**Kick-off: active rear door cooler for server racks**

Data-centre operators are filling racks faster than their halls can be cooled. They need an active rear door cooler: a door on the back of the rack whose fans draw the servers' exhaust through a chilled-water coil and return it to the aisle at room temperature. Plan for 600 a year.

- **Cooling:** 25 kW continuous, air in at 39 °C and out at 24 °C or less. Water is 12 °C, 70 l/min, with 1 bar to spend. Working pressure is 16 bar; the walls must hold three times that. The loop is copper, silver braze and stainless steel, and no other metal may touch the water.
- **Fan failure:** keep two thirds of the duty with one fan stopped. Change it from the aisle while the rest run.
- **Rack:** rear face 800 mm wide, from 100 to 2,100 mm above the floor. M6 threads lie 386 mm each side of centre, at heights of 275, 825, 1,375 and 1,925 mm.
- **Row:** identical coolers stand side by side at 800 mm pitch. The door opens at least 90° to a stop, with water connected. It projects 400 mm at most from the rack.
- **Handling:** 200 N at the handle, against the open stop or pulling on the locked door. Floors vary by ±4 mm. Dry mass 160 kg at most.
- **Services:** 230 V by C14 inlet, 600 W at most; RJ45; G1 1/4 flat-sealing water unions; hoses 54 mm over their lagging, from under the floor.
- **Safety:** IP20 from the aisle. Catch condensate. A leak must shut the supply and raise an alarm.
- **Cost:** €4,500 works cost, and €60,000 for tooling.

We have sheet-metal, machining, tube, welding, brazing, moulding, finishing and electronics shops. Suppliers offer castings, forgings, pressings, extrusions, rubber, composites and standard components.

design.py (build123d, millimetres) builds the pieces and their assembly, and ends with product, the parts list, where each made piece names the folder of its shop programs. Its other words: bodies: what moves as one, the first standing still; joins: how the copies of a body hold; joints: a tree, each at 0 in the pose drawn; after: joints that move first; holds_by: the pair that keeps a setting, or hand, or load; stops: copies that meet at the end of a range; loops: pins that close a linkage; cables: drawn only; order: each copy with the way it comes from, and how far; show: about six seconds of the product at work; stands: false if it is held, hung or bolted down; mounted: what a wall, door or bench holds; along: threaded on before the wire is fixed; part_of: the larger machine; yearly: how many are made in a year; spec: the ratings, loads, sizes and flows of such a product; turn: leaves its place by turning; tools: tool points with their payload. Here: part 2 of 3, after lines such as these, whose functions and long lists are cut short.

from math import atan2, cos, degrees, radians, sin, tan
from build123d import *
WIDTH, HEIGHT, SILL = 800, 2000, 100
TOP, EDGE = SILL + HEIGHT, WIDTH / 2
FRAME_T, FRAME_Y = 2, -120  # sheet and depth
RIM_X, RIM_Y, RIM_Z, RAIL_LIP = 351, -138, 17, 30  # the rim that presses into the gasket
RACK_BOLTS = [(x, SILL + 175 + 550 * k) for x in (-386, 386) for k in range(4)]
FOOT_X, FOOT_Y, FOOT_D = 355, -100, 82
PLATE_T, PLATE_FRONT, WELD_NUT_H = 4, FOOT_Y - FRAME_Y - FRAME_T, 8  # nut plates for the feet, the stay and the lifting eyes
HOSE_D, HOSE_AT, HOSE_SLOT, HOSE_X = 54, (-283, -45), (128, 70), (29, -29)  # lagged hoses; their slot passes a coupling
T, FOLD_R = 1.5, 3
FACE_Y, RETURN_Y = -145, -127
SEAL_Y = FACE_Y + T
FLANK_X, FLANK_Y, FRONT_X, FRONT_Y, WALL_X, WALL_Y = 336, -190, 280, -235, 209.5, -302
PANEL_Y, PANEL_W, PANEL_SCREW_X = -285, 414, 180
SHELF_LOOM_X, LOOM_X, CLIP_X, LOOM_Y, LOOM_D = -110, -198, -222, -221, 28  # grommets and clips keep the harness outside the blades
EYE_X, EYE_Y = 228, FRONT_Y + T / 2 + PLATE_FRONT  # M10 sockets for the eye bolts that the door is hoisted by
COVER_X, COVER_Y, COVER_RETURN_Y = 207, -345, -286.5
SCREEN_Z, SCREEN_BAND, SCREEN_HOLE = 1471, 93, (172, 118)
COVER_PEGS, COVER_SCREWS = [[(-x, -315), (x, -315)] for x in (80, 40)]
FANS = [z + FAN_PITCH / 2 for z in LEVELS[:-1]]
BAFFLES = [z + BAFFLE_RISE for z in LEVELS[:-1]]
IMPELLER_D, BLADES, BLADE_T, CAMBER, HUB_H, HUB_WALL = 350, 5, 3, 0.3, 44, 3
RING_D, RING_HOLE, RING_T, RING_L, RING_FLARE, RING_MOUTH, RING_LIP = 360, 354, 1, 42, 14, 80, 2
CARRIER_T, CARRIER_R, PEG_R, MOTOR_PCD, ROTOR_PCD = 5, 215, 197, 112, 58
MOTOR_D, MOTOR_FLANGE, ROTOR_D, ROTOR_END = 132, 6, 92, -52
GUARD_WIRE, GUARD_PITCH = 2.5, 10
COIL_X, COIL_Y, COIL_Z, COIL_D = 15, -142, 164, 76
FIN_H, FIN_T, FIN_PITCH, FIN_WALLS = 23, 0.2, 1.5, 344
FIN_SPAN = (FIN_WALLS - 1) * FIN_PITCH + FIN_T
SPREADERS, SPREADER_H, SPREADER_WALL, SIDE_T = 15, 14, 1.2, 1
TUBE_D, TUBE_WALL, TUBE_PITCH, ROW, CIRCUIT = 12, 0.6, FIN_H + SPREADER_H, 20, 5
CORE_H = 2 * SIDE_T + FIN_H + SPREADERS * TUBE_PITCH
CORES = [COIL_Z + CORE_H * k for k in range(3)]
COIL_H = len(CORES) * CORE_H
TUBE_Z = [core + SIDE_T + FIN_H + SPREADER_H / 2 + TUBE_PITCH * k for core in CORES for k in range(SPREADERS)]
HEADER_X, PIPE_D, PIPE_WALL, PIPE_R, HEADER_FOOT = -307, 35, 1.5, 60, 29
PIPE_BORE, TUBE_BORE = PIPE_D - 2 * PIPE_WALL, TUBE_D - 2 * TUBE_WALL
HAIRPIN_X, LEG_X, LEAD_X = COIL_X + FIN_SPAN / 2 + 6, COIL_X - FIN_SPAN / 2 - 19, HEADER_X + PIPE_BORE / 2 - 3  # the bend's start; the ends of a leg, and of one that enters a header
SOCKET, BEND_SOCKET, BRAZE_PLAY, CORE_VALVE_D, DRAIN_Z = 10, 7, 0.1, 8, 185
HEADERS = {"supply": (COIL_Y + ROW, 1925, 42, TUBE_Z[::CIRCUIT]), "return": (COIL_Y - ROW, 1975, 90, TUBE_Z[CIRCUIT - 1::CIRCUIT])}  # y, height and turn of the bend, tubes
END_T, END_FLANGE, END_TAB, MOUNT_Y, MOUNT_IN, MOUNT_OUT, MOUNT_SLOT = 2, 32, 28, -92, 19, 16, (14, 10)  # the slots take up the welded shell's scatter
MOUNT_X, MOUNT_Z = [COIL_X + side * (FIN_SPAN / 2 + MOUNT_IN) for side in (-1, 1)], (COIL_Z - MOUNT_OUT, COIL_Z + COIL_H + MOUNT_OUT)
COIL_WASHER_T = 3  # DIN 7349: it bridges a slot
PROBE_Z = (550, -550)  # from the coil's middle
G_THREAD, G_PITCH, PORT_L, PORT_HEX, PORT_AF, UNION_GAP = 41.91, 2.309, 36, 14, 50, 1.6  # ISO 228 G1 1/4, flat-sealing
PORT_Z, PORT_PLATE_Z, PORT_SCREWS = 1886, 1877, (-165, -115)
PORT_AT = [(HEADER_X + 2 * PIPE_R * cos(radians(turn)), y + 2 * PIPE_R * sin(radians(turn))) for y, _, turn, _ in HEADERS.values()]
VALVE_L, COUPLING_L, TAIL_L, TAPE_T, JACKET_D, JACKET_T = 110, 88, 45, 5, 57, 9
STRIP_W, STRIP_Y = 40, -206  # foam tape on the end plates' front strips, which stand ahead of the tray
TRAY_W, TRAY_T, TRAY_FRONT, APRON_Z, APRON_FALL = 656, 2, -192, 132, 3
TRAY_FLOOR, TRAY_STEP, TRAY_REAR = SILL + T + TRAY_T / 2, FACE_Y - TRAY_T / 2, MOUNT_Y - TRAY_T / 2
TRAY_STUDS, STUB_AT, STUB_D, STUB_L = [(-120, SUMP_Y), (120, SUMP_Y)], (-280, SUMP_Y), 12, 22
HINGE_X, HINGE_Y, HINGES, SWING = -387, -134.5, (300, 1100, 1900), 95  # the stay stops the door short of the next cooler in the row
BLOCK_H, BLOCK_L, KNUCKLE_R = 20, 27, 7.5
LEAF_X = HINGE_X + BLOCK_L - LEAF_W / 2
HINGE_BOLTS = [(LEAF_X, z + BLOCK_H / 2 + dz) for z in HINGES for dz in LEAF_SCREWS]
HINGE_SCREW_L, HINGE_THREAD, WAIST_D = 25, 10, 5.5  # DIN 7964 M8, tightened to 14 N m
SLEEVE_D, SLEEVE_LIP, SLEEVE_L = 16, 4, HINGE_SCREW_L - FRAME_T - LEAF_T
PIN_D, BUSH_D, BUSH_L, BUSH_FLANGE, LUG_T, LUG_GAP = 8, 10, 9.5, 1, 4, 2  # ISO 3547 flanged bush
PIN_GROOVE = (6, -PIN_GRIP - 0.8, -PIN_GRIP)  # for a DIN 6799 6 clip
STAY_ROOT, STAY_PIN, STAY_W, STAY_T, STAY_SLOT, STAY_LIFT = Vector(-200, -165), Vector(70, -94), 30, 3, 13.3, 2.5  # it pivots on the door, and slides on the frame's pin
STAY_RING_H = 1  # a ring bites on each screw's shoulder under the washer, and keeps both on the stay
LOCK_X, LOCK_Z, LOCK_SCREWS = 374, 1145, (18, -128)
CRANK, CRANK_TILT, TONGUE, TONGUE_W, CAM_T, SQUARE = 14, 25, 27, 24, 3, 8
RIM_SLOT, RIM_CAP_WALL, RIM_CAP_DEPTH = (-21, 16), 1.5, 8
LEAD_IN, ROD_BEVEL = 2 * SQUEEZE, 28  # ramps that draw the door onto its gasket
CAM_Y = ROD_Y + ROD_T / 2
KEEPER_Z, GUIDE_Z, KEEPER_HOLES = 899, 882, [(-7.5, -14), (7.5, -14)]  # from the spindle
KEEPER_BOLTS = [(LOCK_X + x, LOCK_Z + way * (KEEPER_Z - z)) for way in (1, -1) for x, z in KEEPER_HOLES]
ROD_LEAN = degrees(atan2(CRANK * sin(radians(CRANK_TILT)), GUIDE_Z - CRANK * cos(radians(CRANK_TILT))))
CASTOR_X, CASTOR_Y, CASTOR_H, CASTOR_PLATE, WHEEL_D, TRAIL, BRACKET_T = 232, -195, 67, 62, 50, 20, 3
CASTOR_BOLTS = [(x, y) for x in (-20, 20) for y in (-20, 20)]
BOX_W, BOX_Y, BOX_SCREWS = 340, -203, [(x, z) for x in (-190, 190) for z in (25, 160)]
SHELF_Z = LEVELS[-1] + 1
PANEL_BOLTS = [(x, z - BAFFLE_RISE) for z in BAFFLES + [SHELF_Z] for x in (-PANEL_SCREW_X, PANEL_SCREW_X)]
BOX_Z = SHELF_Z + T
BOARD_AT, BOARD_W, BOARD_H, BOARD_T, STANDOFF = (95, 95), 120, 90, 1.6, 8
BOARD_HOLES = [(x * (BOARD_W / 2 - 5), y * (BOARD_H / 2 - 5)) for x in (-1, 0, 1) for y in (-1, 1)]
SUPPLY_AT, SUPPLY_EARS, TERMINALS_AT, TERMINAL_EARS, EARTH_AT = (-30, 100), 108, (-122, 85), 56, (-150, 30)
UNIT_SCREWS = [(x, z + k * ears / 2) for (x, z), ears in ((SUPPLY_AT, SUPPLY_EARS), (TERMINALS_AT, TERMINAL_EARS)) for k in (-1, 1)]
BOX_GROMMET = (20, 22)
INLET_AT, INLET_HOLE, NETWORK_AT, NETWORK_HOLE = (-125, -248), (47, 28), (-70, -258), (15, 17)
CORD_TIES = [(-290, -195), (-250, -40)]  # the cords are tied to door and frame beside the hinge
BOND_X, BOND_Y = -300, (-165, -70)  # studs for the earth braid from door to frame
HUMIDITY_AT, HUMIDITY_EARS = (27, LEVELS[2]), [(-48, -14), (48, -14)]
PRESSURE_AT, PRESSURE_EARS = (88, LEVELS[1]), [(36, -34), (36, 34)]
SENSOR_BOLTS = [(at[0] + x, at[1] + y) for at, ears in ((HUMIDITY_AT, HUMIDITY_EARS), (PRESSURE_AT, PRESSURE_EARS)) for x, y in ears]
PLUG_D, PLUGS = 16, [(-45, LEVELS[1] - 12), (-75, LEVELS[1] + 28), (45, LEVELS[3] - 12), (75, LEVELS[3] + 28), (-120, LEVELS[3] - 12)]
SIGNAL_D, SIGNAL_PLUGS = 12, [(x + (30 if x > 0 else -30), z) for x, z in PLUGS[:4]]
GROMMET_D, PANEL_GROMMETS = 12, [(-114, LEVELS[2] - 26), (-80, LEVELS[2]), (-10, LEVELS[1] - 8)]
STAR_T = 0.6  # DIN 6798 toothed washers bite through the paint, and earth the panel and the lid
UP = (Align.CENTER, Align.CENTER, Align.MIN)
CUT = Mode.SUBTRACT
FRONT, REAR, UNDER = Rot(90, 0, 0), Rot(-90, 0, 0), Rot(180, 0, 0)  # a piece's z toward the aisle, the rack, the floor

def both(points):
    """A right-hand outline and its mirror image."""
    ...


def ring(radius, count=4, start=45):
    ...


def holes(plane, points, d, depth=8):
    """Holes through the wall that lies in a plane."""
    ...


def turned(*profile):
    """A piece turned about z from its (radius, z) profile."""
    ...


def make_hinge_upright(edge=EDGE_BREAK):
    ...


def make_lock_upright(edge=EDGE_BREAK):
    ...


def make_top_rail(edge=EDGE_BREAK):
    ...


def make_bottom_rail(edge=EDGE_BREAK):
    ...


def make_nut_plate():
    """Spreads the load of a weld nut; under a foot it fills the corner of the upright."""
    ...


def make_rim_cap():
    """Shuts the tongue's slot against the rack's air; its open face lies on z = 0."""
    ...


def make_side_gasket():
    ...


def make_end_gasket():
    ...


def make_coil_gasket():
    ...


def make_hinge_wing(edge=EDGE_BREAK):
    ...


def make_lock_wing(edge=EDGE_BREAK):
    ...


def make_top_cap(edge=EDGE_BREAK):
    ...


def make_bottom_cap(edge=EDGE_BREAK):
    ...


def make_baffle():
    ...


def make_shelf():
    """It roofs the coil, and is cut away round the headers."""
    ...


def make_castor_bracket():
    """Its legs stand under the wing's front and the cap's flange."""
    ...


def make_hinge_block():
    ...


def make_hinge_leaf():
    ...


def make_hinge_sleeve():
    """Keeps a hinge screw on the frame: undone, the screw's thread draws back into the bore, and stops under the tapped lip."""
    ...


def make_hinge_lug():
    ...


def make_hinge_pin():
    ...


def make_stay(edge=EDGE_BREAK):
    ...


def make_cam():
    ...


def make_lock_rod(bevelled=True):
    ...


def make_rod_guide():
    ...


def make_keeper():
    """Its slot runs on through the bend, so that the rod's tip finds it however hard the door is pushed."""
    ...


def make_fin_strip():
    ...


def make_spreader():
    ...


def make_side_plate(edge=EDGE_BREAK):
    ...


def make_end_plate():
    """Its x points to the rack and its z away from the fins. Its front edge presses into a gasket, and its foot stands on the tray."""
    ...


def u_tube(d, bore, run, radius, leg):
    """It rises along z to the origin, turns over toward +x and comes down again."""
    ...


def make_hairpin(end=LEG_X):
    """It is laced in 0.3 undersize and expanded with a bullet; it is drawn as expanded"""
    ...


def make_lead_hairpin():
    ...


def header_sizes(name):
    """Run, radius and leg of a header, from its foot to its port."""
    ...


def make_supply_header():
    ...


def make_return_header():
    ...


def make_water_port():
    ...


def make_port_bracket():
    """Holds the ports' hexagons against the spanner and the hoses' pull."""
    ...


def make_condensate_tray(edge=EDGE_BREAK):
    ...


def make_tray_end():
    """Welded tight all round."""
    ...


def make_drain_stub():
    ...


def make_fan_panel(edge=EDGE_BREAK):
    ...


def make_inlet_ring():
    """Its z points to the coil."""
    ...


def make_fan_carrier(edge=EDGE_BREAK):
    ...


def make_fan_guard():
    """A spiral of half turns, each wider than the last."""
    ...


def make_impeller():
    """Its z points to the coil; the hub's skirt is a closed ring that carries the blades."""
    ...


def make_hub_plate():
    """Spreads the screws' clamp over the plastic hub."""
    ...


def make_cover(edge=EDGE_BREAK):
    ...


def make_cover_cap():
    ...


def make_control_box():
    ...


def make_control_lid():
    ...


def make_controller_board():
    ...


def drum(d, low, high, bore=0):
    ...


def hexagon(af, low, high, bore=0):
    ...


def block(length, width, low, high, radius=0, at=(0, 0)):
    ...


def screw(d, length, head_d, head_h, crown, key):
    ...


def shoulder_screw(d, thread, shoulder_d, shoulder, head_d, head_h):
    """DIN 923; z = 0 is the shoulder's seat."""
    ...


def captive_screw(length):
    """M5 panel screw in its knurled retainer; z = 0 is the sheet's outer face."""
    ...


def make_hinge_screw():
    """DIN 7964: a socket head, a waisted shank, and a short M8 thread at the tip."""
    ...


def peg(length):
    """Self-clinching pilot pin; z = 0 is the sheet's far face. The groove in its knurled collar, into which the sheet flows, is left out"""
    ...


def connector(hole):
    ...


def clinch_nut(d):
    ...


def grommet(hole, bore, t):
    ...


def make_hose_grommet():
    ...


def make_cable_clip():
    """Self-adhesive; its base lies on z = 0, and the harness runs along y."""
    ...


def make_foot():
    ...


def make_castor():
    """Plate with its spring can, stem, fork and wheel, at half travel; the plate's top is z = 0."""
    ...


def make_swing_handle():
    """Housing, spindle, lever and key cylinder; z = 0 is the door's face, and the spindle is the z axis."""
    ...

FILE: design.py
def make_fan_motor():
    """Stator with its ribbed electronics housing, and the outer rotor."""
    base = CARRIER_T + MOTOR_FLANGE
    with BuildPart() as stator:
        add([drum(ROTOR_D + 3.5, -1, CARRIER_T), drum(12, -25, -1), drum(MOTOR_D, CARRIER_T, base), drum(MOTOR_D, base, 30, MOTOR_D - 8)])
        add([drum(98, base, 32), block(44, 44, 32, 42, 3), block(46, 20, 30, 44, 5, (0, -42))])
        with Locations((0, 0, base)), PolarLocations(43, 16, start_angle=11.25):
            Box(40, 2.5, 27, align=UP)
        holes(Plane.XY.offset(CARRIER_T), ring(MOTOR_PCD / 2), 5.5, MOTOR_FLANGE)
    with BuildPart() as rotor:
        add(drum(ROTOR_D, ROTOR_END, -2))
        fillet(rotor.edges().sort_by(Axis.Z)[0], 3)
        add(drum(12.1, -26, -2), mode=CUT)
        holes(Plane.XY.offset(ROTOR_END), ring(ROTOR_PCD / 2), 5, 12)
    return stator.part, rotor.part


def make_valve():
    """Body with its actuator, the ball, and the insulating shell; z = 0 is the seat of its union nut."""
    stem, ball_r = Pos(0, 0, VALVE_L / 2) * Rot(0, 90, 0), 25
    with BuildPart() as body:
        add([hexagon(PORT_AF, -14, 16), drum(JACKET_D, 16, VALVE_L - 29), hexagon(PORT_AF, VALVE_L - 29, VALVE_L - 17), drum(G_THREAD, VALVE_L - 17, VALVE_L)])
        add([stem * drum(26, 0, 45), block(60, 64, 15, 135, 8, (75, 0))])
        add([drum(G_THREAD, -14, 0), drum(PIPE_BORE, 0, VALVE_L), stem * drum(10.1, 0, 56)], mode=CUT)
        with Locations(stem):
            Sphere(ball_r + 0.05, mode=CUT)
    with BuildPart() as ball:
        with Locations(stem):
            Sphere(ball_r)
        add(stem * drum(10, 0, 55))
        add(drum(PIPE_BORE, 0, VALVE_L), mode=CUT)
    return body.part, ball.part, jacket(VALVE_L + UNION_GAP) - stem * drum(26, 0, 45)


def make_coupling(plug_on_door):
    """The door's half with its union nut, and the hose's half with its ferrule; z = 0 is the nut's seat."""
    plug = drum(46, 8, 33, PIPE_BORE) + drum(40, 33, 63, PIPE_BORE)
    socket = drum(54, 33, COUPLING_L, PIPE_BORE) - drum(40.1, 33, 63)
    first, second = (plug, socket) if plug_on_door else [Pos(0, 0, COUPLING_L + 8) * UNDER * half for half in (socket, plug)]
    return first + hexagon(PORT_AF, -14, 0, G_THREAD) + hexagon(PORT_AF, 0, 8, PIPE_BORE), second + drum(44, COUPLING_L, COUPLING_L + TAIL_L, PIPE_BORE)


def make_return_bend():
    socket = drum(TUBE_D + 2 * TUBE_WALL + BRAZE_PLAY, -1 - BEND_SOCKET, 0, TUBE_BORE) - drum(TUBE_D + BRAZE_PLAY, -1 - BEND_SOCKET, -1)
    return u_tube(TUBE_D, TUBE_BORE, 0.5, TUBE_PITCH / 2, 0.5) + [socket, Pos(TUBE_PITCH, 0) * socket]


def lagging(name):
    """Foam tape round a header's bend and leg, which lie outside the tray."""
    return u_tube(PIPE_D + 2 * TAPE_T, PIPE_D, 5, PIPE_R, header_sizes(name)[2] - SOCKET) - Pos(PIPE_R, 0, PIPE_R) * drum(16, 0, PIPE_D)


def jacket(length):
    """It keeps a joint from sweating, and turns a leak's spray down to the leak cord; z = 0 is the seat of the union nut."""
    top = PORT_Z - PORT_PLATE_Z - PORT_L - UNION_GAP
    return drum(JACKET_D + 2 * JACKET_T, top, top + length, JACKET_D)


def eared(body, ears, t, hole):
    """A bought unit with fixing ears, t thick."""
    with BuildPart() as piece:
        add(body)
        add([block(2.6 * hole, 2.6 * hole, 0, t, hole / 2, at) for at in ears])
        holes(Plane.XY, ears, hole, t)
    return piece.part


def make_humidity_sensor():
    across = Pos(0, 0, 17) * Rot(0, 90, 0)
    body = block(82, 49, 0, 34, 4) + across * Pos(0, 6) * hexagon(16, -50, -40) + across * Pos(0, 6) * drum(14, -66, -50) + across * Pos(0, 2) * drum(10, 40, 60)
    return eared(body, HUMIDITY_EARS, 3, 5.5)


def make_pressure_sensor():
    across = Pos(0, 0, 17) * Rot(0, 90, 0)
    body = block(60, 82, 0, 34, 6) + across * Pos(0, 20) * drum(14, -54, -29) + across * Pos(0, -22) * drum(6, -50, -29)
    return eared(body, PRESSURE_EARS, 3, 5.5)


def make_touchscreen():
    """Case and glass; z = 0 is the cover's face."""
    glass = block(156, 90, 4, 5.5, at=(0, 5))
    return block(185, 132, 0, 6, 5) + block(SCREEN_HOLE[0] - 1, SCREEN_HOLE[1] - 1, -28, 0) - block(156, 90, 4, 6, at=(0, 5)), glass


def snap_in(hole, face, depth):
    """A panel socket with a barb on two sides; z = 0 is the sheet's outer face."""
    return block(hole[0] + 4, hole[1] + 4, 0, face, 1) + block(hole[0] - 0.3, hole[1] - 0.3, -depth, 0) + block(hole[0] + 0.8, 6, -T - 2, -T - 0.1)


def make_mains_inlet():
    with BuildPart() as piece:
        add(snap_in(INLET_HOLE, 2.5, 30))
        with BuildSketch(Plane.XY.offset(2.5)), Locations((-9, 0)):  # IEC 60320 C14
            Polygon(*both([(12.125, -8.15), (12.125, 3.65), (7.625, 8.15)]), align=None)
        extrude(amount=-17, mode=CUT)
        add([block(2, 4, -15, high, at=(x - 9, y)) for x, y, high in ((-7, -2, -2), (7, -2, -2), (0, 2, 1))])
        add(block(10, 18, 2.5, 5, 1, (15, 0)))
    return piece.part


def make_network_socket():
    """RJ45 jack: the plug's room, its nose's, and the latch's slot with the catch."""
    rooms = [block(11.9, 6.8, -13, 2, at=(0, 2)), block(6.3, 3.2, -13, 2, at=(0, -1.4)), block(4.06, 6, -13, 2, at=(0, -1.6)), block(6.3, 6, -13, -4.4, at=(0, -1.6))]
    return snap_in(NETWORK_HOLE, 2, 30) - rooms


# ---- Places

def facing(turn, y, points):
    """Places on an upright wall."""
    return [Pos(x, y, z) * turn for x, z in points]


def lying(z, points, turn=Pos()):
    return [Pos(x, y, z) * turn for x, y, *_ in points]


def each(places, piece):
    return [place * piece for place in places]


PANEL = Pos(0, PANEL_Y) * FRONT
FAN_SEATS = [PANEL * Pos(0, z) for z in FANS]
FAN_BOLTS = [(x, z + y) for z in FANS for x, y in ring(CARRIER_R)]
FAN_PEGS = [(x, z + y) for z in FANS for x, y in ring(PEG_R)[:2]]
MOTOR_SEATS = [seat * Rot(0, 0, 180 * (k % 2 == 0)) for k, seat in enumerate(FAN_SEATS)]
BOX = Pos(0, BOX_Y, BOX_Z) * FRONT
BOARD = BOX * Pos(*BOARD_AT, STANDOFF - T)
HANDLE = Pos(LOCK_X, FACE_Y, LOCK_Z) * FRONT
CASTOR = Pos(CASTOR_X, CASTOR_Y, CASTOR_H)
SCREEN = Pos(0, COVER_Y, SCREEN_Z) * FRONT
CROWNS = [Pos(HEADER_X, y, top) * Rot(0, 0, turn) for y, top, turn, _ in HEADERS.values()]
SUPPLY_HEADER, RETURN_HEADER = [Pos(crown.position) for crown in CROWNS]
HAIRPINS = [Pos(HAIRPIN_X, COIL_Y, z) * Rot(90 if k % CIRCUIT == CIRCUIT - 1 else -90, 90, 0) * Pos(-ROW, 0) for k, z in enumerate(TUBE_Z)]

LEADS = [k for k in range(len(TUBE_Z)) if k % CIRCUIT in (0, CIRCUIT - 1)]
PLAIN = [k for k in range(len(TUBE_Z)) if k not in LEADS]
LINKS = [k for k in range(len(TUBE_Z)) if k % CIRCUIT < CIRCUIT - 1]  # a return bend joins each of these hairpins to the next, in the front and the rear row by turns
END_PLATES = [Pos(COIL_X, COIL_Y, COIL_Z + COIL_H / 2) * Rot(0, turn, 0) * Plane.YZ.offset(FIN_SPAN / 2).location for turn in (180, 0)]
MOUNTS = [(x, z) for z in MOUNT_Z for x in MOUNT_X]
PORT_BOLTS = [(x, MOUNT_Z[1]) for x in PORT_SCREWS]
COIL_WASHERS = facing(REAR, MOUNT_Y + END_T, MOUNTS) + facing(REAR, MOUNT_Y + BRACKET_T, PORT_BOLTS)
PROBES = [(MOUNT_X[1], COIL_Z + COIL_H / 2 + z) for z in PROBE_Z]
WATER_PROBE = SUPPLY_HEADER * Pos(0, 0, -100)

PORTS = lying(PORT_Z, PORT_AT, UNDER)
VALVE = PORTS[0] * Pos(0, 0, PORT_L + UNION_GAP)
UNIONS = [VALVE * Pos(0, 0, VALVE_L), *[port * Pos(0, 0, PORT_L) for port in PORTS[::-1]]]
COUPLINGS = [union * Pos(0, 0, UNION_GAP) for union in UNIONS[:2]]
STUB = Pos(*STUB_AT, TRAY_FLOOR + TRAY_T / 2)
KNUCKLES = [Pos(HINGE_X, HINGE_Y, z) for z in HINGES]
BONDS = [BOX * Pos(*EARTH_AT), *lying(TOP, [(BOND_X, y) for y in BOND_Y])]
FOOT_PLATES = [Pos(-FOOT_X, FOOT_Y, SILL + FRAME_T + PLATE_T) * Rot(0, 180, 0), Pos(FOOT_X, FOOT_Y, SILL + FRAME_T)]
STAY_PLATES = lying(TOP - FRAME_T, [STAY_PIN], UNDER) + lying(TOP - T, [STAY_ROOT], UNDER)
EYE_PLATES = [Pos(-EYE_X, EYE_Y, TOP - T) * Rot(0, 180, 0), Pos(EYE_X, EYE_Y, TOP - T - PLATE_T)]
HUBS = [seat * Pos(0, 0, ROTOR_END - HUB_WALL) * UNDER for seat in FAN_SEATS]
EARTHED = facing(FRONT, PANEL_Y, PANEL_BOLTS + [(x, BOX_Z + z) for x, z in BOX_SCREWS])
ROD_WAYS = [Pos(LOCK_X, 0, LOCK_Z) * Rot(0, turn, 0) for turn in (0, 180)]
ROD_EYES = [way * Rot(0, -CRANK_TILT, 0) * Pos(0, 0, CRANK) * Rot(0, CRANK_TILT + ROD_LEAN, 0) for way in ROD_WAYS]

if __name__ == "__main__":
    m5, short_m5 = [screw(5, length, 9.5, 2.75, 4, 3) for length in (12, 8)]
    m6, m3 = screw(6, 12, 10.5, 3.3, 5, 4), screw(3, 6, 5.6, 2.4, 3.2, 2)
    nut, stud, clinch5, nut_plate = hexagon(10, 0, 5.2, 6), drum(6, 0, 16), clinch_nut(5), make_nut_plate()
    weld_nut = block(17, 17, 0, WELD_NUT_H) - drum(10, 0, WELD_NUT_H)
    on_stars = each([place * Pos(0, 0, STAR_T) for place in EARTHED], short_m5)
    castor, handle, motor, valve, screen = make_castor(), make_swing_handle(), make_fan_motor(), make_valve(), make_touchscreen()
    supply, outlet, core_valve = make_coupling(True), make_coupling(False), drum(CORE_VALVE_D, -3, 0) + hexagon(12, 0, 6) + drum(11, 6, 24)
    feet, tie_mount = [(-FOOT_X, FOOT_Y), (FOOT_X, FOOT_Y)], block(28, 28, 0, 1.5, 2) + block(14, 10, 1.5, 5) - block(6, 10, 1.5, 3.5)
    assembly = Compound(children=[
        Pos(0, 0, SILL) * make_hinge_upright(),  # Hinge upright-1
        Pos(0, 0, SILL) * make_lock_upright(),  # Lock upright-1
        Pos(0, 0, TOP - FRAME_T) * make_top_rail(),  # Top rail-1
        Pos(0, 0, SILL) * make_bottom_rail(),  # Bottom rail-1
        *each([way * Pos(0, FRAME_Y, KEEPER_Z) * UNDER for way in ROD_WAYS], make_keeper()),  # Keeper
        *each(facing(FRONT, FRAME_Y - FRAME_T, KEEPER_BOLTS), clinch5),  # Keeper nut
        *each(facing(REAR, FRAME_Y + FRAME_T, KEEPER_BOLTS), short_m5),  # Keeper screw
        Pos(RIM_X - FRAME_T / 2, CAM_Y - 0.1 + (CAM_T + 1 - LEAD_IN) / 2, LOCK_Z + sum(RIM_SLOT) / 2) * Rot(0, -90, 0) * make_rim_cap(),  # Rim cap-1
        *each(FOOT_PLATES, nut_plate),  # Foot plate
        *each(lying(SILL + FRAME_T + PLATE_T, feet), weld_nut),  # Foot nut
        *each(lying(SILL + FRAME_T + PLATE_T + WELD_NUT_H, feet), hexagon(16, 0, 5, 10)),  # Foot lock nut
        *each(lying(0, feet), make_foot() - drum(10, 24, 36)),  # Foot pad
        *each(lying(0, feet), drum(10, 24, 128) + hexagon(14, 36, 42)),  # Foot stem
        Pos(*HOSE_AT, SILL) * make_hose_grommet(),  # Hose grommet-1
        *each(facing(FRONT, -FRAME_T, RACK_BOLTS), m6),  # Frame screw
        Pos(0, 0, SILL) * make_hinge_wing(),  # Hinge wing-1
        Pos(0, 0, SILL) * make_lock_wing(),  # Lock wing-1
        Pos(0, 0, TOP - T) * make_top_cap(),  # Top cap-1
        Pos(0, 0, SILL) * make_bottom_cap(),  # Bottom cap-1
        *each(EYE_PLATES, nut_plate),  # Eye plate
        *each(lying(TOP - T - PLATE_T, [(-EYE_X, EYE_Y), (EYE_X, EYE_Y)], UNDER), weld_nut),  # Eye nut
        *each([Pos(0, 0, z) for z in BAFFLES], make_baffle()),  # Baffle
        Pos(0, 0, SHELF_Z) * make_shelf(),  # Shelf-1
        Pos(0, 0, BOX_Z) * make_control_box(),  # Control box-1
        CASTOR * make_castor_bracket(),  # Castor bracket-1
        *each([CASTOR * place for place in lying(BRACKET_T, CASTOR_BOLTS)], clinch_nut(6)),  # Castor nut
        CASTOR * castor[0],  # Castor plate-1
        CASTOR * castor[1],  # Castor stem-1
        CASTOR * castor[2],  # Castor fork-1
        CASTOR * castor[3],  # Castor wheel-1
        *each([CASTOR * place for place in lying(-3, CASTOR_BOLTS, UNDER)], m6),  # Castor screw
        *each([Pos(x, SEAL_Y, SILL + HEIGHT / 2) for x in (-RIM_X, RIM_X)], make_side_gasket()),  # Side gasket
        *each(facing(Rot(0, 90, 0), SEAL_Y, [(0, SILL + RIM_Z), (0, TOP - RIM_Z)]), make_end_gasket()),  # End gasket
        *each([Pos(COIL_X + side * (FIN_SPAN + END_T) / 2, FRONT_Y + T / 2, COIL_Z + COIL_H / 2) for side in (-1, 1)], make_coil_gasket()),  # Coil gasket
        *each(KNUCKLES, make_hinge_block()),  # Hinge block
        *each(facing(FRONT, FRAME_Y, [(LEAF_X, z + BLOCK_H / 2) for z in HINGES]), make_hinge_leaf()),  # Hinge leaf
        *each([k * Pos(0, 0, BLOCK_H) for k in KNUCKLES], drum(BUSH_D + 0.04, BUSH_FLANGE - BUSH_L, 0, PIN_D) + drum(15, 0, BUSH_FLANGE, PIN_D)),  # Hinge bush
        *each([k * Pos(0, 0, z) for k in KNUCKLES for z in (-LUG_GAP - LUG_T, BLOCK_H + BUSH_FLANGE)], make_hinge_lug()),  # Hinge lug
        *each([k * Pos(0, 0, BLOCK_H + BUSH_FLANGE + LUG_T) for k in KNUCKLES], make_hinge_pin()),  # Hinge pin
        *each([k * Pos(0, 0, BLOCK_H + BUSH_FLANGE + LUG_T + PIN_GROOVE[1]) for k in KNUCKLES], drum(12, 0, 0.7, 6) - block(5.3, 8, 0, 1, at=(0, 4))),  # Hinge clip
        *each(facing(REAR, FRAME_Y + FRAME_T, HINGE_BOLTS), make_hinge_sleeve()),  # Hinge sleeve
        *each(facing(REAR, FRAME_Y + FRAME_T + SLEEVE_L, HINGE_BOLTS), make_hinge_screw()),  # Hinge screw
        Plane(STAY_ROOT + (0, 0, TOP + STAY_LIFT), STAY_PIN - STAY_ROOT, (0, 0, 1)) * make_stay(),  # Stay-1
        *each(lying(TOP, [STAY_PIN, STAY_ROOT]), shoulder_screw(10, 13.5, 12.95, 6, 20, 4.6)),  # Stay screw
        *each(lying(TOP, [STAY_PIN, STAY_ROOT]), drum(24, STAY_RING_H, STAY_LIFT, 13)),  # Stay washer
        *each(lying(TOP, [STAY_PIN, STAY_ROOT]), drum(22, 0, STAY_RING_H, 12.9)),  # Stay ring
        *each(STAY_PLATES, nut_plate),  # Stay plate
        *each([plate * Pos(0, 0, PLATE_T) for plate in STAY_PLATES], weld_nut),  # Stay nut
        HANDLE * handle[0],  # Handle housing-1
        HANDLE * handle[1],  # Handle spindle-1
        HANDLE * handle[2],  # Handle lever-1
        HANDLE * handle[3],  # Key cylinder-1
        *each(facing(REAR, SEAL_Y, [(LOCK_X, LOCK_Z + z) for z in LOCK_SCREWS]), m5),  # Handle screw
        Pos(LOCK_X, CAM_Y + CAM_T, LOCK_Z) * FRONT * make_cam(),  # Cam-1
        Pos(LOCK_X, CAM_Y + CAM_T, LOCK_Z) * REAR * drum(15, 0, 1.2, 5.3),  # Cam washer-1
        Pos(LOCK_X, CAM_Y + CAM_T + 1.2, LOCK_Z) * REAR * m5,  # Cam screw-1
        *each([eye * Pos(0, CAM_Y) * FRONT for eye in ROD_EYES], make_lock_rod()),  # Lock rod
        *each([eye * Pos(0, CAM_Y) * REAR for eye in ROD_EYES], shoulder_screw(4, 5, 5.5, 4, 8.5, 2.4)),  # Rod screw
        *each([way * Pos(0, SEAL_Y, GUIDE_Z) for way in ROD_WAYS], make_rod_guide()),  # Rod guide
        *each([Pos(COIL_X - (FIN_SPAN - FIN_T) / 2, COIL_Y - COIL_D / 2, z + SIDE_T + TUBE_PITCH * k) for z in CORES for k in range(SPREADERS + 1)], make_fin_strip()),  # Fin strip
        *each([Pos(COIL_X, COIL_Y, z) for z in TUBE_Z], make_spreader()),  # Spreader
        *each([Pos(COIL_X, COIL_Y, core + z) for core in CORES for z in (0, CORE_H - SIDE_T)], make_side_plate()),  # Side plate
        *each(END_PLATES, make_end_plate()),  # End plate
        *each([HAIRPINS[k] for k in PLAIN], make_hairpin()),  # Hairpin
        *each([HAIRPINS[k] for k in LEADS], make_lead_hairpin()),  # Lead hairpin
        *each([Pos(LEG_X - 1, COIL_Y - ROW * (-1) ** (k % CIRCUIT), TUBE_Z[k]) * Rot(0, -90, 0) for k in LINKS], make_return_bend()),  # Return bend
        SUPPLY_HEADER * make_supply_header(),  # Supply header-1
        RETURN_HEADER * make_return_header(),  # Return header-1
        *each([Pos(HEADER_X, y, tubes[0] - HEADER_FOOT) for y, _, _, tubes in HEADERS.values()], drum(PIPE_D + 3.1, -2, 12) - drum(PIPE_D + BRAZE_PLAY, 0, 12)),  # Header cap
        *each(PORTS, make_water_port()),  # Water port
        *each([crown * Pos(PIPE_R, 0, PIPE_R + PIPE_D / 2) for crown in CROWNS], core_valve),  # Vent valve
        Pos(HEADER_X, COIL_Y + ROW + PIPE_D / 2, DRAIN_Z) * REAR * core_valve,  # Drain valve-1
        *each([CROWNS[0] * Pos(PIPE_R, 0, PIPE_R + PIPE_D / 2), Pos(HEADER_X, COIL_Y + ROW + PIPE_D / 2, DRAIN_Z) * REAR],
              turned((7, 5), (9.5, 5), (9.5, 28), (0, 28), (0, 24), (5.5, 24), (5.5, 6), (7, 6))),  # Valve cap
        *each([Pos(COIL_X + side * (FIN_SPAN / 2 + x), STRIP_Y, COIL_Z) for side in (-1, 1) for x in (-TAPE_T / 2, END_T + TAPE_T / 2)], block(TAPE_T, STRIP_W, 1, COIL_H - 1)),  # Strip lagging
        Pos(0, 0, PORT_PLATE_Z) * make_port_bracket(),  # Port bracket-1
        *each(facing(FRONT, MOUNT_Y - TRAY_T, MOUNTS[:2]), clinch_nut(6)),  # Tray nut
        *each(facing(FRONT, MOUNT_Y - T, MOUNTS[2:] + PORT_BOLTS), clinch_nut(6)),  # Shelf nut
        *each(COIL_WASHERS, drum(17, 0, COIL_WASHER_T, 6.4)),  # Coil washer
        *each([washer * Pos(0, 0, COIL_WASHER_T) for washer in COIL_WASHERS], m6),  # Coil screw
        *each(UNIONS, drum(38.5, UNION_GAP / 2 - 1, UNION_GAP / 2 + 1, PIPE_BORE)),  # Union gasket
        VALVE * valve[0],  # Control valve-1
        VALVE * valve[1],  # Valve ball-1
        VALVE * valve[2],  # Valve shell-1
        COUPLINGS[0] * supply[0],  # Supply plug-1
        COUPLINGS[0] * supply[1],  # Supply socket-1
        COUPLINGS[1] * outlet[0],  # Return socket-1
        COUPLINGS[1] * outlet[1],  # Return plug-1
        CROWNS[0] * lagging("supply"),  # Supply lagging-1
        CROWNS[1] * lagging("return"),  # Return lagging-1
        *each(COUPLINGS, jacket(COUPLING_L + 40)),  # Coupling jacket
        make_condensate_tray(),  # Condensate tray-1
        *each([Plane.YZ.offset(x).location for x in (-TRAY_W / 2 - TRAY_T, TRAY_W / 2)], make_tray_end()),  # Tray end
        *each(lying(SILL + T, TRAY_STUDS, UNDER), drum(6, 0, 12)),  # Tray stud
        *each(lying(SILL, TRAY_STUDS, UNDER), nut + drum(9.4, 5.2, 7, 6)),  # Tray lock nut
        STUB * make_drain_stub(),  # Drain stub-1
        STUB * (drum(STUB_D + 4, -STUB_L - 4, -6, STUB_D) + drum(STUB_D + 6, -17, -9, STUB_D)),  # Drain hose-1
        *each(facing(FRONT, MOUNT_Y, PROBES), clinch5),  # Probe nut
        *each(facing(REAR, MOUNT_Y + END_T, PROBES), eared(block(12, 10, 0, 14, at=(-12, 0)) + Pos(-12, 0) * drum(6, 14, 50), [(0, 0)], 1.5, 5.5)),  # Air probe
        *each(facing(REAR, MOUNT_Y + END_T + 1.5, PROBES), short_m5),  # Probe screw
        WATER_PROBE * (block(10, 10, -30, 0, at=(0, PIPE_D / 2 + 2)) - drum(PIPE_D, -30, 0)),  # Water probe-1
        PANEL * make_fan_panel(),  # Fan panel-1
        *each([seat * Pos(0, 0, -T - RING_T) * UNDER for seat in FAN_SEATS], make_inlet_ring()),  # Inlet ring
        *each(facing(REAR, PANEL_Y + T, FAN_BOLTS + SENSOR_BOLTS), clinch5),  # Panel nut
        *each(facing(REAR, PANEL_Y + 2 * T, PANEL_BOLTS), clinch5),  # Baffle nut

        *each(EARTHED, drum(10, 0, STAR_T, 5.3)),  # Toothed washer
        *on_stars[:10],  # Panel screw
        *each(FAN_SEATS, make_fan_carrier()),  # Fan carrier
        *each([seat * Pos(0, 0, CARRIER_T + GUARD_WIRE / 2) for seat in FAN_SEATS], make_fan_guard()),  # Fan guard
        *each(MOTOR_SEATS, motor[0]),  # Fan motor
        *each(MOTOR_SEATS, motor[1]),  # Fan rotor
        *each([hub * Pos(0, 0, -HUB_H) for hub in HUBS], make_impeller()),  # Impeller

        *each(HUBS, make_hub_plate()),  # Hub plate
        *each([hub * place for hub in HUBS for place in lying(T, ring(ROTOR_PCD / 2))], m5),  # Impeller screw
        *each([seat * place for seat in FAN_SEATS for place in lying(CARRIER_T + MOTOR_FLANGE, ring(MOTOR_PCD / 2))], m5),  # Motor screw
        *each(facing(FRONT, PANEL_Y - CARRIER_T, FAN_BOLTS), captive_screw(12)),  # Fan screw
        *each(facing(FRONT, PANEL_Y + T, FAN_PEGS), peg(25)),  # Fan peg
        *each(facing(FRONT, PANEL_Y, PLUGS[:4]), connector(PLUG_D)),  # Connector
        *each(facing(FRONT, PANEL_Y, SIGNAL_PLUGS), connector(SIGNAL_D)),  # Signal connector
        PANEL * Pos(*PLUGS[4]) * connector(PLUG_D),  # Screen connector-1
        *each(facing(REAR, PANEL_Y, PANEL_GROMMETS), grommet(GROMMET_D, 6, T)),  # Panel grommet
        PANEL * Pos(*HUMIDITY_AT) * make_humidity_sensor(),  # Humidity sensor-1
        PANEL * Pos(*PRESSURE_AT) * make_pressure_sensor(),  # Pressure sensor-1
        *each(facing(FRONT, PANEL_Y - 3, SENSOR_BOLTS), short_m5),  # Sensor screw
        *each([Pos(LOOM_X, LOOM_Y, z) for z in BAFFLES[1:]] + [Pos(SHELF_LOOM_X, LOOM_Y, SHELF_Z), BOX * Pos(*BOX_GROMMET, -T)], grommet(LOOM_D, LOOM_D - 6, T)),  # Loom grommet
        *each(facing(REAR, FRONT_Y + T / 2, [(CLIP_X, z) for z in FANS[1:]]), make_cable_clip()),  # Cable clip
        *each([BOARD * place for place in lying(-STANDOFF, BOARD_HOLES)], drum(4.2, 0, STANDOFF, 3)),  # Standoff
        BOARD * make_controller_board(),  # Controller board-1
        *each([BOARD * place for place in lying(BOARD_T, BOARD_HOLES)], m3),  # Board screw
        BOX * Pos(*SUPPLY_AT) * eared(block(82, SUPPLY_EARS - 8, 0, 30), [(0, -SUPPLY_EARS / 2), (0, SUPPLY_EARS / 2)], 1.5, 3.4),  # Power supply-1
        BOX * Pos(*TERMINALS_AT) * eared(block(64, TERMINAL_EARS - 8, 0, 24, 2), [(0, -TERMINAL_EARS / 2), (0, TERMINAL_EARS / 2)], 1.5, 3.4),  # Terminal block-1
        *each([BOX * place for place in lying(1.5, UNIT_SCREWS)], m3),  # Unit screw
        *each([BOX * place for place in lying(-T, UNIT_SCREWS, UNDER)], clinch_nut(3)),  # Unit nut
        *each([bond * Pos(0, 0, -t) for bond, t in zip(BONDS, (T, T, FRAME_T))], stud),  # Earth stud
        *each(BONDS, drum(12, 0, 1, 6.4) + block(5, 12, 0, 1, at=(0, 11))),  # Earth lug
        *each([bond * Pos(0, 0, 1) for bond in BONDS], nut),  # Earth nut
        Pos(*INLET_AT, TOP) * make_mains_inlet(),  # Mains inlet-1
        Pos(*NETWORK_AT, TOP) * make_network_socket(),  # Network socket-1
        *each(lying(TOP, CORD_TIES), tie_mount),  # Tie mount
        *each(facing(REAR, PANEL_Y + 2 * T, [(x, BOX_Z + z) for x, z in BOX_SCREWS]), clinch5),  # Lid nut
        Pos(0, PANEL_Y + T, BOX_Z) * FRONT * make_control_lid(),  # Control lid-1
        *on_stars[10:],  # Lid screw
        Pos(0, 0, SILL) * make_cover(),  # Cover-1
        *each([Pos(0, 0, z) for z in (SILL + 4, TOP)], make_cover_cap()),  # Cover cap
        SCREEN * screen[0],  # Touchscreen-1
        SCREEN * screen[1],  # Screen glass-1
        *each([SCREEN * Pos(x, y * (SCREEN_HOLE[1] / 2 + 4)) for x in (-55, 55) for y in (-1, 1)], block(14, 9, -20, -T)),  # Screen clamp
        *each(lying(SILL, COVER_PEGS) + lying(TOP - T, COVER_PEGS), peg(12)),  # Cover peg
        *each(lying(TOP - T, COVER_SCREWS, UNDER), clinch5),  # Cover nut
        *each(lying(TOP + T, COVER_SCREWS), captive_screw(8)),  # Cover screw
    ])


# ---- The product

def copies(name, *numbers):
    """copies("Pin", 3) names all three pins; copies("Pin", 2, 3) the second to the third."""
    return [f"{name}-{k}" for k in range(numbers[0] if numbers[1:] else 1, numbers[-1] + 1)]


def put(names, way=None, travel=30, **more):
    return {"put": [names] if isinstance(names, str) else names, **({"from": way, "travel": travel} if way else {}), **more}


def group(name, steps, way=None, travel=30, **more):
    """Built aside, then put in."""
    return [{"group": name, "steps": steps}, put("@" + name, way, travel, **more)]


def named(steps):
    return [name for step in steps for name in (named(step["steps"]) if "group" in step else step["put"]) if name[0] != "@"]


def joined(kind, names, hosts):
    """Each of the names to its host; the hosts share them out evenly."""
    names, hosts = [[v] if isinstance(v, str) else v for v in (names, hosts)]
    return [[name, hosts[k * len(hosts) // len(names)], kind] for k, name in enumerate(names)]


def cable(d, finish, *points, bodies=None):
    points = [p.position if isinstance(p, Location) else Vector(p) for p in points]
    ways = [(points[min(k + 1, len(points) - 1)] - points[max(k - 1, 0)]).normalized() for k in range(len(points))]
    return {"d": d, "finish": finish, "through": [[body, [round(v, 1) for v in p], [round(v, 2) for v in way]]
                                                  for body, p, way in zip(bodies or ["door"] * len(points), points, ways)]}


LEFT, RIGHT, AISLE, RACK, BELOW, ABOVE = [-1, 0, 0], [1, 0, 0], [0, -1, 0], [0, 1, 0], [0, 0, -1], [0, 0, 1]
ROD_LINES = [list((eye * Pos(0, 0, 1)).position - eye.position) for eye in ROD_EYES]
WINGS, CAPS, HEADER_PIPES = ["Hinge wing-1", "Lock wing-1"], ["Top cap-1", "Bottom cap-1"], ["Supply header-1", "Return header-1"]
BOX_FASTENERS = [*copies("Lid nut", 4), *copies("Unit nut", 4), *copies("Standoff", 6), "Earth stud-1"]
PANEL_PLUGS = [*copies("Connector", 4), *copies("Signal connector", 4), "Screen connector-1", *copies("Panel grommet", 3)]
CASTOR_UNIT = ["Castor plate-1", "Castor stem-1", "Castor fork-1", "Castor wheel-1"]
HANDLE_UNIT = ["Handle housing-1", "Handle spindle-1", "Handle lever-1", "Key cylinder-1"]
TUBES = [f"Lead hairpin-{LEADS.index(k) + 1}" if k in LEADS else f"Hairpin-{PLAIN.index(k) + 1}" for k in range(len(TUBE_Z))]
BENDS, RODS, HOSES = copies("Return bend", len(LINKS)), ["upper rod", "lower rod"], ["supply hose", "return hose"]


def stack(k):
    """One core, from its lower side plate up."""
    fins, spreaders, sides = [copies(name, n * k + 1, n * k + n) for name, n in (("Fin strip", SPREADERS + 1), ("Spreader", SPREADERS), ("Side plate", 2))]
    return [sides[0], *[name for pair in zip(fins, spreaders + sides[1:]) for name in pair]]


def fan_steps(k):
    return [put(f"Fan carrier-{k}"), put(f"Fan guard-{k}", AISLE), put([f"Fan motor-{k}", f"Fan rotor-{k}"], AISLE, 70), put(copies("Motor screw", 4 * k - 3, 4 * k), AISLE, 40),
            put(f"Impeller-{k}", RACK, 50), put(f"Hub plate-{k}", RACK), put(copies("Impeller screw", 4 * k - 3, 4 * k), RACK), put(copies("Fan screw", 4 * k - 3, 4 * k), AISLE)]


def over_feet(name):
    """Into each upright from its open side, and down."""
    return [put(f"{name}-{k}", path=[[0, 0, 40], [x, 0, 0], [0, 150, 0]]) for k, x in ((1, 80), (2, -80))]


FRAME_STEPS = [
    put("Bottom rail-1"), *group("hinge post", [put("Hinge upright-1"), put(copies("Hinge sleeve", 6), RIGHT, 40)], LEFT, 60),
    put("Lock upright-1", RIGHT, 60), *over_feet("Foot plate"), *over_feet("Foot nut"),
    *group("head", [put("Top rail-1"), put(["Stay plate-1", "Earth stud-3"], BELOW), put("Stay nut-1", BELOW)], ABOVE, 40),
    put("Rim cap-1", LEFT), put(["Hose grommet-1", "Tie mount-2"], ABOVE),
    *[put([f"Foot stem-{k}", f"Foot pad-{k}"], BELOW, 40) for k in (1, 2)], *over_feet("Foot lock nut")]
COIL_STEPS = [
    *[step for k in range(len(CORES)) for step in group(f"core {k + 1}", [put(name, ABOVE, 5) for name in stack(k)], ABOVE, 5)],
    put("End plate-1", LEFT), put("End plate-2", RIGHT), put(copies("Probe nut", 2), AISLE, 10),
    put(TUBES, RIGHT, 600), put(BENDS, LEFT, 15), *[put(name, LEFT, 15) for name in HEADER_PIPES],
    put(copies("Header cap", 2) + copies("Water port", 2), BELOW), put(copies("Vent valve", 2), ABOVE), put(["Drain valve-1", "Water probe-1"], RACK, 15),
    put(["Supply lagging-1", "Return lagging-1"], in_place="wound"),
    put("Valve cap-1", ABOVE), put("Valve cap-2", RACK), put(copies("Strip lagging", 4), AISLE, 50)]
SHELL_STEPS = [
    put("Hinge wing-1"), put(copies("Hinge lug", 6), RACK),
    *[step for k in (1, 2, 3, 4) for step in group(f"baffle {k}", [put(f"Baffle-{k}"), put(copies("Baffle nut", 2 * k - 1, 2 * k), RACK, 150)], RIGHT, 150)],
    *group("shelf", [put("Shelf-1"), put(copies("Baffle nut", 9, 10), RACK, 150), put(copies("Shelf nut", 4), AISLE, 200)], RIGHT, 150),
    put("Lock wing-1", RIGHT, 150), put(copies("Rod guide", 2), RACK),
    *group("box", [put("Control box-1"), put(BOX_FASTENERS, RACK, 100)], ABOVE, 200),
    *group("top", [put("Top cap-1"), put(["Earth stud-2", "Stay plate-2", *copies("Eye plate", 2), *copies("Cover nut", 2), *copies("Cover peg", 3, 4)], BELOW, 50),
                   put(["Stay nut-2", *copies("Eye nut", 2)], BELOW)], ABOVE, 40),
    *group("bottom", [put("Bottom cap-1"), put(copies("Cover peg", 2), BELOW, 50)], BELOW, 60),
    *group("castor bracket", [put("Castor bracket-1"), put(copies("Castor nut", 4), ABOVE)], BELOW)]
DOOR_STEPS = [
    *group("shell", SHELL_STEPS),
    *[step for k in (1, 2, 3) for step in group(f"hinge {k}", [put(f"Hinge leaf-{k}"), put(f"Hinge block-{k}", AISLE), put(f"Hinge bush-{k}", ABOVE)], RACK)],
    put(copies("Hinge pin", 3), ABOVE, 40), put(copies("Hinge clip", 3), AISLE, 8),
    put(HANDLE_UNIT, AISLE), put(copies("Handle screw", 2), RACK), put("Lock rod-1", ROD_LINES[0], 1000), put("Lock rod-2", ROD_LINES[1], 1100),
    *[step for k, way in ((1, ABOVE), (2, BELOW)) for step in group(f"keeper {k}", [put(f"Keeper-{k}"), put(copies("Keeper nut", 2 * k - 1, 2 * k), AISLE)], way, 160)],
    put("Cam-1", RACK), put("Cam washer-1", RACK), put(["Cam screw-1", *copies("Rod screw", 2)], RACK),
    put(CASTOR_UNIT, BELOW, 40), *[put(f"Castor screw-{k + 1}", path=[[0, 0, -17], [5 * x, 0, 0], [0, 0, -60]]) for k, (x, _) in enumerate(CASTOR_BOLTS)],
    put(copies("Side gasket", 2), RACK), put(copies("End gasket", 2), RACK),
    put(copies("Loom grommet", 4), ABOVE, 10), put("Loom grommet-5", AISLE, 10), put(copies("Cable clip", 3), RACK, 100),
    *group("tray", [put("Condensate tray-1"), put(copies("Tray nut", 2), AISLE, 20), put("Tray end-1", LEFT), put("Tray end-2", RIGHT), put(["Drain stub-1", *copies("Tray stud", 2)], BELOW)],
           path=[[0, 0, 50], [0, 120, 0]]),
    put([*copies("Tray lock nut", 2), "Drain hose-1"], BELOW), put(copies("Coil gasket", 2), RACK, 150),
    *group("coil", COIL_STEPS, RACK, 150), put("Port bracket-1", path=[[0, 0, -40], [0, 100, 0]]),
    put(copies("Coil washer", 6) + copies("Air probe", 2), RACK), put(copies("Coil screw", 6) + copies("Probe screw", 2), RACK),
    put(copies("Union gasket", 2, 3), BELOW), put(["Control valve-1", "Valve ball-1", "Valve shell-1"], BELOW, 40), put("Union gasket-1", BELOW),
    put(["Supply plug-1", "Supply socket-1"], BELOW), put(["Return socket-1", "Return plug-1"], BELOW), put(copies("Coupling jacket", 2), BELOW, 170),
    put(["Mains inlet-1", "Network socket-1", "Tie mount-1"], ABOVE, 40), put(["Controller board-1", "Power supply-1", "Terminal block-1", "Earth lug-1"], AISLE, 100),
    put([*copies("Board screw", 6), *copies("Unit screw", 4), "Earth nut-1"], AISLE, 100),
    *group("panel", [put("Fan panel-1"), put(copies("Inlet ring", 4), RACK), put(copies("Panel nut", 20) + copies("Fan peg", 8), RACK), put(PANEL_PLUGS, AISLE)],
           path=[[0, -25, 0], [0, 0, 18], [0, -100, 0]]),
    put(copies("Toothed washer", 10), AISLE), put(copies("Panel screw", 10), AISLE),
    put("Control lid-1", path=[[0, -6, 0], [0, 0, -14], [0, -60, 0]]), put(copies("Toothed washer", 11, 14), AISLE), put(copies("Lid screw", 4), AISLE),
    *[step for k in (1, 2, 3, 4) for step in group(f"fan {k}", fan_steps(k), AISLE, 70)],
    put(["Humidity sensor-1", "Pressure sensor-1"], AISLE), put(copies("Sensor screw", 4), AISLE, 40),
    *group("cover", [put("Cover-1"), put(copies("Cover cap", 2), RACK, 60), put(["Touchscreen-1", "Screen glass-1"], AISLE, 40), put(copies("Screen clamp", 4), RACK),
                     put(copies("Cover screw", 2), ABOVE)], path=[[0, 0, 12], [0, -60, 0]])]
ORDER = [
    *group("frame", FRAME_STEPS), put(copies("Frame screw", 8), AISLE),
    *group("door", DOOR_STEPS, path=[[5.5, 0, 0], [0, -200, 0]]),
    *[put(names, path=[[0, 28, 0], [0, 0, z], [x, 0, 0], [0, 150, 0]])
      for names, x, z in ((copies("Hinge screw", 4), 50, 100), (copies("Hinge screw", 5, 6), 50, -400), (copies("Keeper screw", 4), -50, -20))],
    *group("stay", [put("Stay-1"), put(copies("Stay screw", 2), ABOVE), put(copies("Stay washer", 2), BELOW), put(copies("Stay ring", 2), BELOW)], ABOVE),
    put(copies("Earth lug", 2, 3), ABOVE), put(copies("Earth nut", 2, 3), ABOVE)]

BODIES = {
    "spindle": ["Handle spindle-1", "Cam-1", "Cam washer-1", "Cam screw-1"], "lever": ["Handle lever-1", "Key cylinder-1"],
    "upper rod": ["Lock rod-1", "Rod screw-1"], "lower rod": ["Lock rod-2", "Rod screw-2"], "stay": ["Stay-1"],
    "stem": ["Castor stem-1"], "fork": ["Castor fork-1"], "wheel": ["Castor wheel-1"], "ball": ["Valve ball-1"], "supply hose": ["Supply socket-1"], "return hose": ["Return plug-1"],
    **{f"fan {k}": [f"Fan rotor-{k}", f"Impeller-{k}", f"Hub plate-{k}", *copies("Impeller screw", 4 * k - 3, 4 * k)] for k in (1, 2, 3, 4)}}
APART = sum(BODIES.values(), copies("Hinge leaf", 3) + copies("Hinge block", 3) + copies("Hinge bush", 3) + copies("Keeper", 2) + copies("Keeper nut", 4))
DOOR = [name for name in named(DOOR_STEPS) if name not in APART] + ["Stay screw-2", "Stay washer-2", "Stay ring-2", "Earth lug-2", "Earth nut-2"]

BLACK, GREY, SILVER, ZINC, ALUMINIUM = "#1d1d1f paint", "#55575a paint", "#d4d5d7 paint", "zinc steel", "aluminium"
# Tempers are as bought: brazing leaves the coil soft
MADE = {  # material and finish: pieces
    ("steel DC01", BLACK): "Hinge upright, Lock upright, Top rail, Bottom rail, Lock wing, Top cap, Bottom cap, Baffle, Shelf, Control box, Castor bracket",
    ("structural steel S355", BLACK): "Hinge wing, Keeper, Rod guide",
    ("mild steel S235", BLACK): "Hinge lug, Hinge sleeve, Foot plate, Stay plate, Eye plate, Stay, Fan carrier, Fan guard",
    ("steel DC01", GREY): "Fan panel, Inlet ring, Control lid",
    ("structural steel S355", SILVER): "Cover",
    ("steel DC01", SILVER): "Cover cap",
    ("mild steel S235", ZINC): "Hinge leaf, Hinge block, Lock rod, Hub plate",
    ("structural steel S355", ZINC): "Cam",
    ("free-cutting steel 11SMnPb30", ZINC): "Hinge pin",
    ("stainless steel 304", "stainless steel"): "Condensate tray, Tray end, Drain stub, Water port, Port bracket",
    ("copper", "copper"): "Hairpin, Lead hairpin, Supply header, Return header",
    ("aluminium 3003 brazing sheet", ALUMINIUM): "Fin strip, Side plate",
    ("aluminium 6063-T6", ALUMINIUM): "Spreader",
    ("aluminium 5052-H32", ALUMINIUM): "End plate",
    ("PA6-GF30", "black plastic"): "Impeller",
    ("PA12", "black plastic"): "Rim cap",
    ("foam", "dark grey foam"): "Side gasket, End gasket, Coil gasket",
    ("FR4", "green plastic"): "Controller board"}
STANDARD = {
    "ISO7380 M5x12 nylon patch": "Handle screw, Cam screw, Impeller screw, Motor screw", "ISO7380 M5x8 nylon patch": "Keeper screw, Panel screw, Sensor screw, Lid screw, Probe screw",
    "ISO7380 M6x12 thread lock": "Frame screw, Castor screw, Coil screw", "ISO7045 M3x6 thread lock": "Board screw, Unit screw",
    "ISO7040 M6": "Tray lock nut", "ISO4032 M6": "Earth nut", "ISO4035 M10": "Foot lock nut", "DIN6799 6": "Hinge clip",
    "CLINCH M3": "Unit nut", "CLINCH M5": "Keeper nut, Probe nut, Panel nut, Baffle nut, Lid nut, Cover nut", "CLINCH M6": "Castor nut, Tray nut, Shelf nut",
    "STUD M6x16": "Earth stud", "STANDOFF M3x8": "Standoff"}


def bought(name, material, finish, grams=None, threads=(), **more):
    """threads: male, diameter, pitch, and two points."""
    listed = [dict(zip(("male", "d", "pitch", "from", "to"), thread)) for thread in threads]
    return {"bought": name, "material": material, "finish": finish, **({"grams": grams} if grams else {}), **({"threads": listed} if listed else {}), **more}


def tapped(d, pitch, points, low, high):
    return [(False, d, pitch, [x, y, high], [x, y, low]) for x, y in points]


FOOT = "levelling foot M10 x 100, pad 82"
SWIVEL = "spring-loaded swivel castor 50 x 20, plate 62 x 62, 150 kg, 200 to 600 N over 10 mm of travel"
LATCH = "swing handle 165 x 32 with key cylinder and 8 mm square spindle"
FAN = "EC fan motor 230 V 130 W 1900 rpm, isolated PWM input, at full speed when open, giving 1300 CFM 180 Pa with the 350 impeller"  # free flow, and pressure at no flow
BALL_VALVE = "stainless ball valve DN32 G1 1/4 PN40 Cv 18, PTFE seats, with insulating shell and geared actuator 24 V 2 W"
COUPLING = "dry-break coupling DN32 PN40 Cv 25, both halves self-sealing, EPDM seals, with ball-bearing swivel, G1 1/4 union nut and hose ferrule"
HMI = "touchscreen 7 inch 24 V 8 W, RS-485 and Ethernet, with LED backlight"
PIECES = {
    **{name: {"folder": name.lower().replace(" ", "_"), "material": material, "finish": finish} for (material, finish), names in MADE.items() for name in names.split(", ")},
    **{name: {"bought": size} for size, names in STANDARD.items() for name in names.split(", ")},
    **{name: bought("square weld nut DIN 928 M10", "steel", BLACK, threads=tapped(10, 1.5, [(0, 0)], 0, WELD_NUT_H)) for name in ("Foot nut", "Stay nut", "Eye nut")},
    "Foot pad": bought(FOOT, "PA6", "black plastic"), "Foot stem": bought(FOOT, "steel", ZINC, threads=[(True, 10, 1.5, [0, 0, 128], [0, 0, 44])]),
    "Hose grommet": bought("split grommet 128 x 70 for two hoses", "rubber EPDM", "black rubber"), "Loom grommet": bought("grommet 28 x 22", "rubber EPDM", "black rubber"),
    "Panel grommet": bought("grommet 12 x 6", "rubber EPDM", "black rubber"), "Cable clip": bought("self-adhesive cable clip 22", "PA6 V0", "black plastic"),
    "Tie mount": bought("self-adhesive cable tie mount 28 x 28", "PA6 V0", "black plastic"),
    **{f"Castor {name}": bought(SWIVEL, "steel", ZINC) for name in ("plate", "stem", "fork")}, "Castor wheel": bought(SWIVEL, "PA6", "dark grey plastic"),
    "Hinge bush": bought("flanged wrapped bush ISO 3547 8 x 10 x 9.5, PTFE lined", "bronze", "bronze"),
    "Hinge screw": bought("captive socket head screw DIN 7964 M8 x 25 x 10, 8.8, thread lock", "steel", ZINC, threads=[(True, 8, 1.25, [0, 0, HINGE_THREAD - HINGE_SCREW_L], [0, 0, -HINGE_SCREW_L])]),
    "Stay screw": bought("shoulder screw DIN 923 M10 x 6, thread lock", "steel", ZINC, threads=[(True, 10, 1.5, [0, 0, 0], [0, 0, -13.5])]),
    "Stay washer": bought("nylon washer 13 x 24 x 1.5", "PA6", "white plastic"), "Stay ring": bought("self-locking retaining ring for a 13 shaft", "spring steel", ZINC),
    "Rod screw": bought("shoulder screw DIN 923 M4 x 4, thread lock", "steel", ZINC, threads=[(True, 4, 0.7, [0, 0, 0], [0, 0, -5])]),

    "Cam washer": bought("washer DIN 9021 M5", "steel", ZINC), "Toothed washer": bought("toothed washer DIN 6798 A M5", "spring steel", ZINC),
    "Coil washer": bought("heavy washer DIN 7349 M6", "stainless steel 304", "stainless steel"),
    "Tray stud": bought("weld stud ISO 13918 M6 x 12", "stainless steel 304", "stainless steel", threads=[(True, 6, 1, [0, 0, 0], [0, 0, 12])]),
    **{name: bought(f"captive panel screw M5 x {length} in a knurled press-in retainer", "steel", ZINC, threads=[(True, 5, 0.8, [0, 0, -1.4], [0, 0, -length])]) for name, length in (("Fan screw", 12), ("Cover screw", 8))},
    **{name: bought(f"self-clinching pilot pin 6 x {length} with knurled collar", "stainless steel 304", "stainless steel") for name, length in (("Fan peg", 25), ("Cover peg", 12))},
    "Handle housing": bought(LATCH, "PA6-GF30", "black plastic", threads=tapped(5, 0.8, [(0, y) for y in LOCK_SCREWS], 12, 0)),
    "Handle spindle": bought(LATCH, "zinc", "black paint", threads=tapped(5, 0.8, [(0, 0)], FACE_Y - CAM_Y + 10, FACE_Y - CAM_Y - CAM_T + 0.2)),
    "Handle lever": bought(LATCH, "zinc", "black paint"), "Key cylinder": bought(LATCH, "brass", "chrome"),

    **{name: bought("service valve 1/4 in with core and cap, stainless", "stainless steel 304", "stainless steel") for name in ("Vent valve", "Drain valve")},
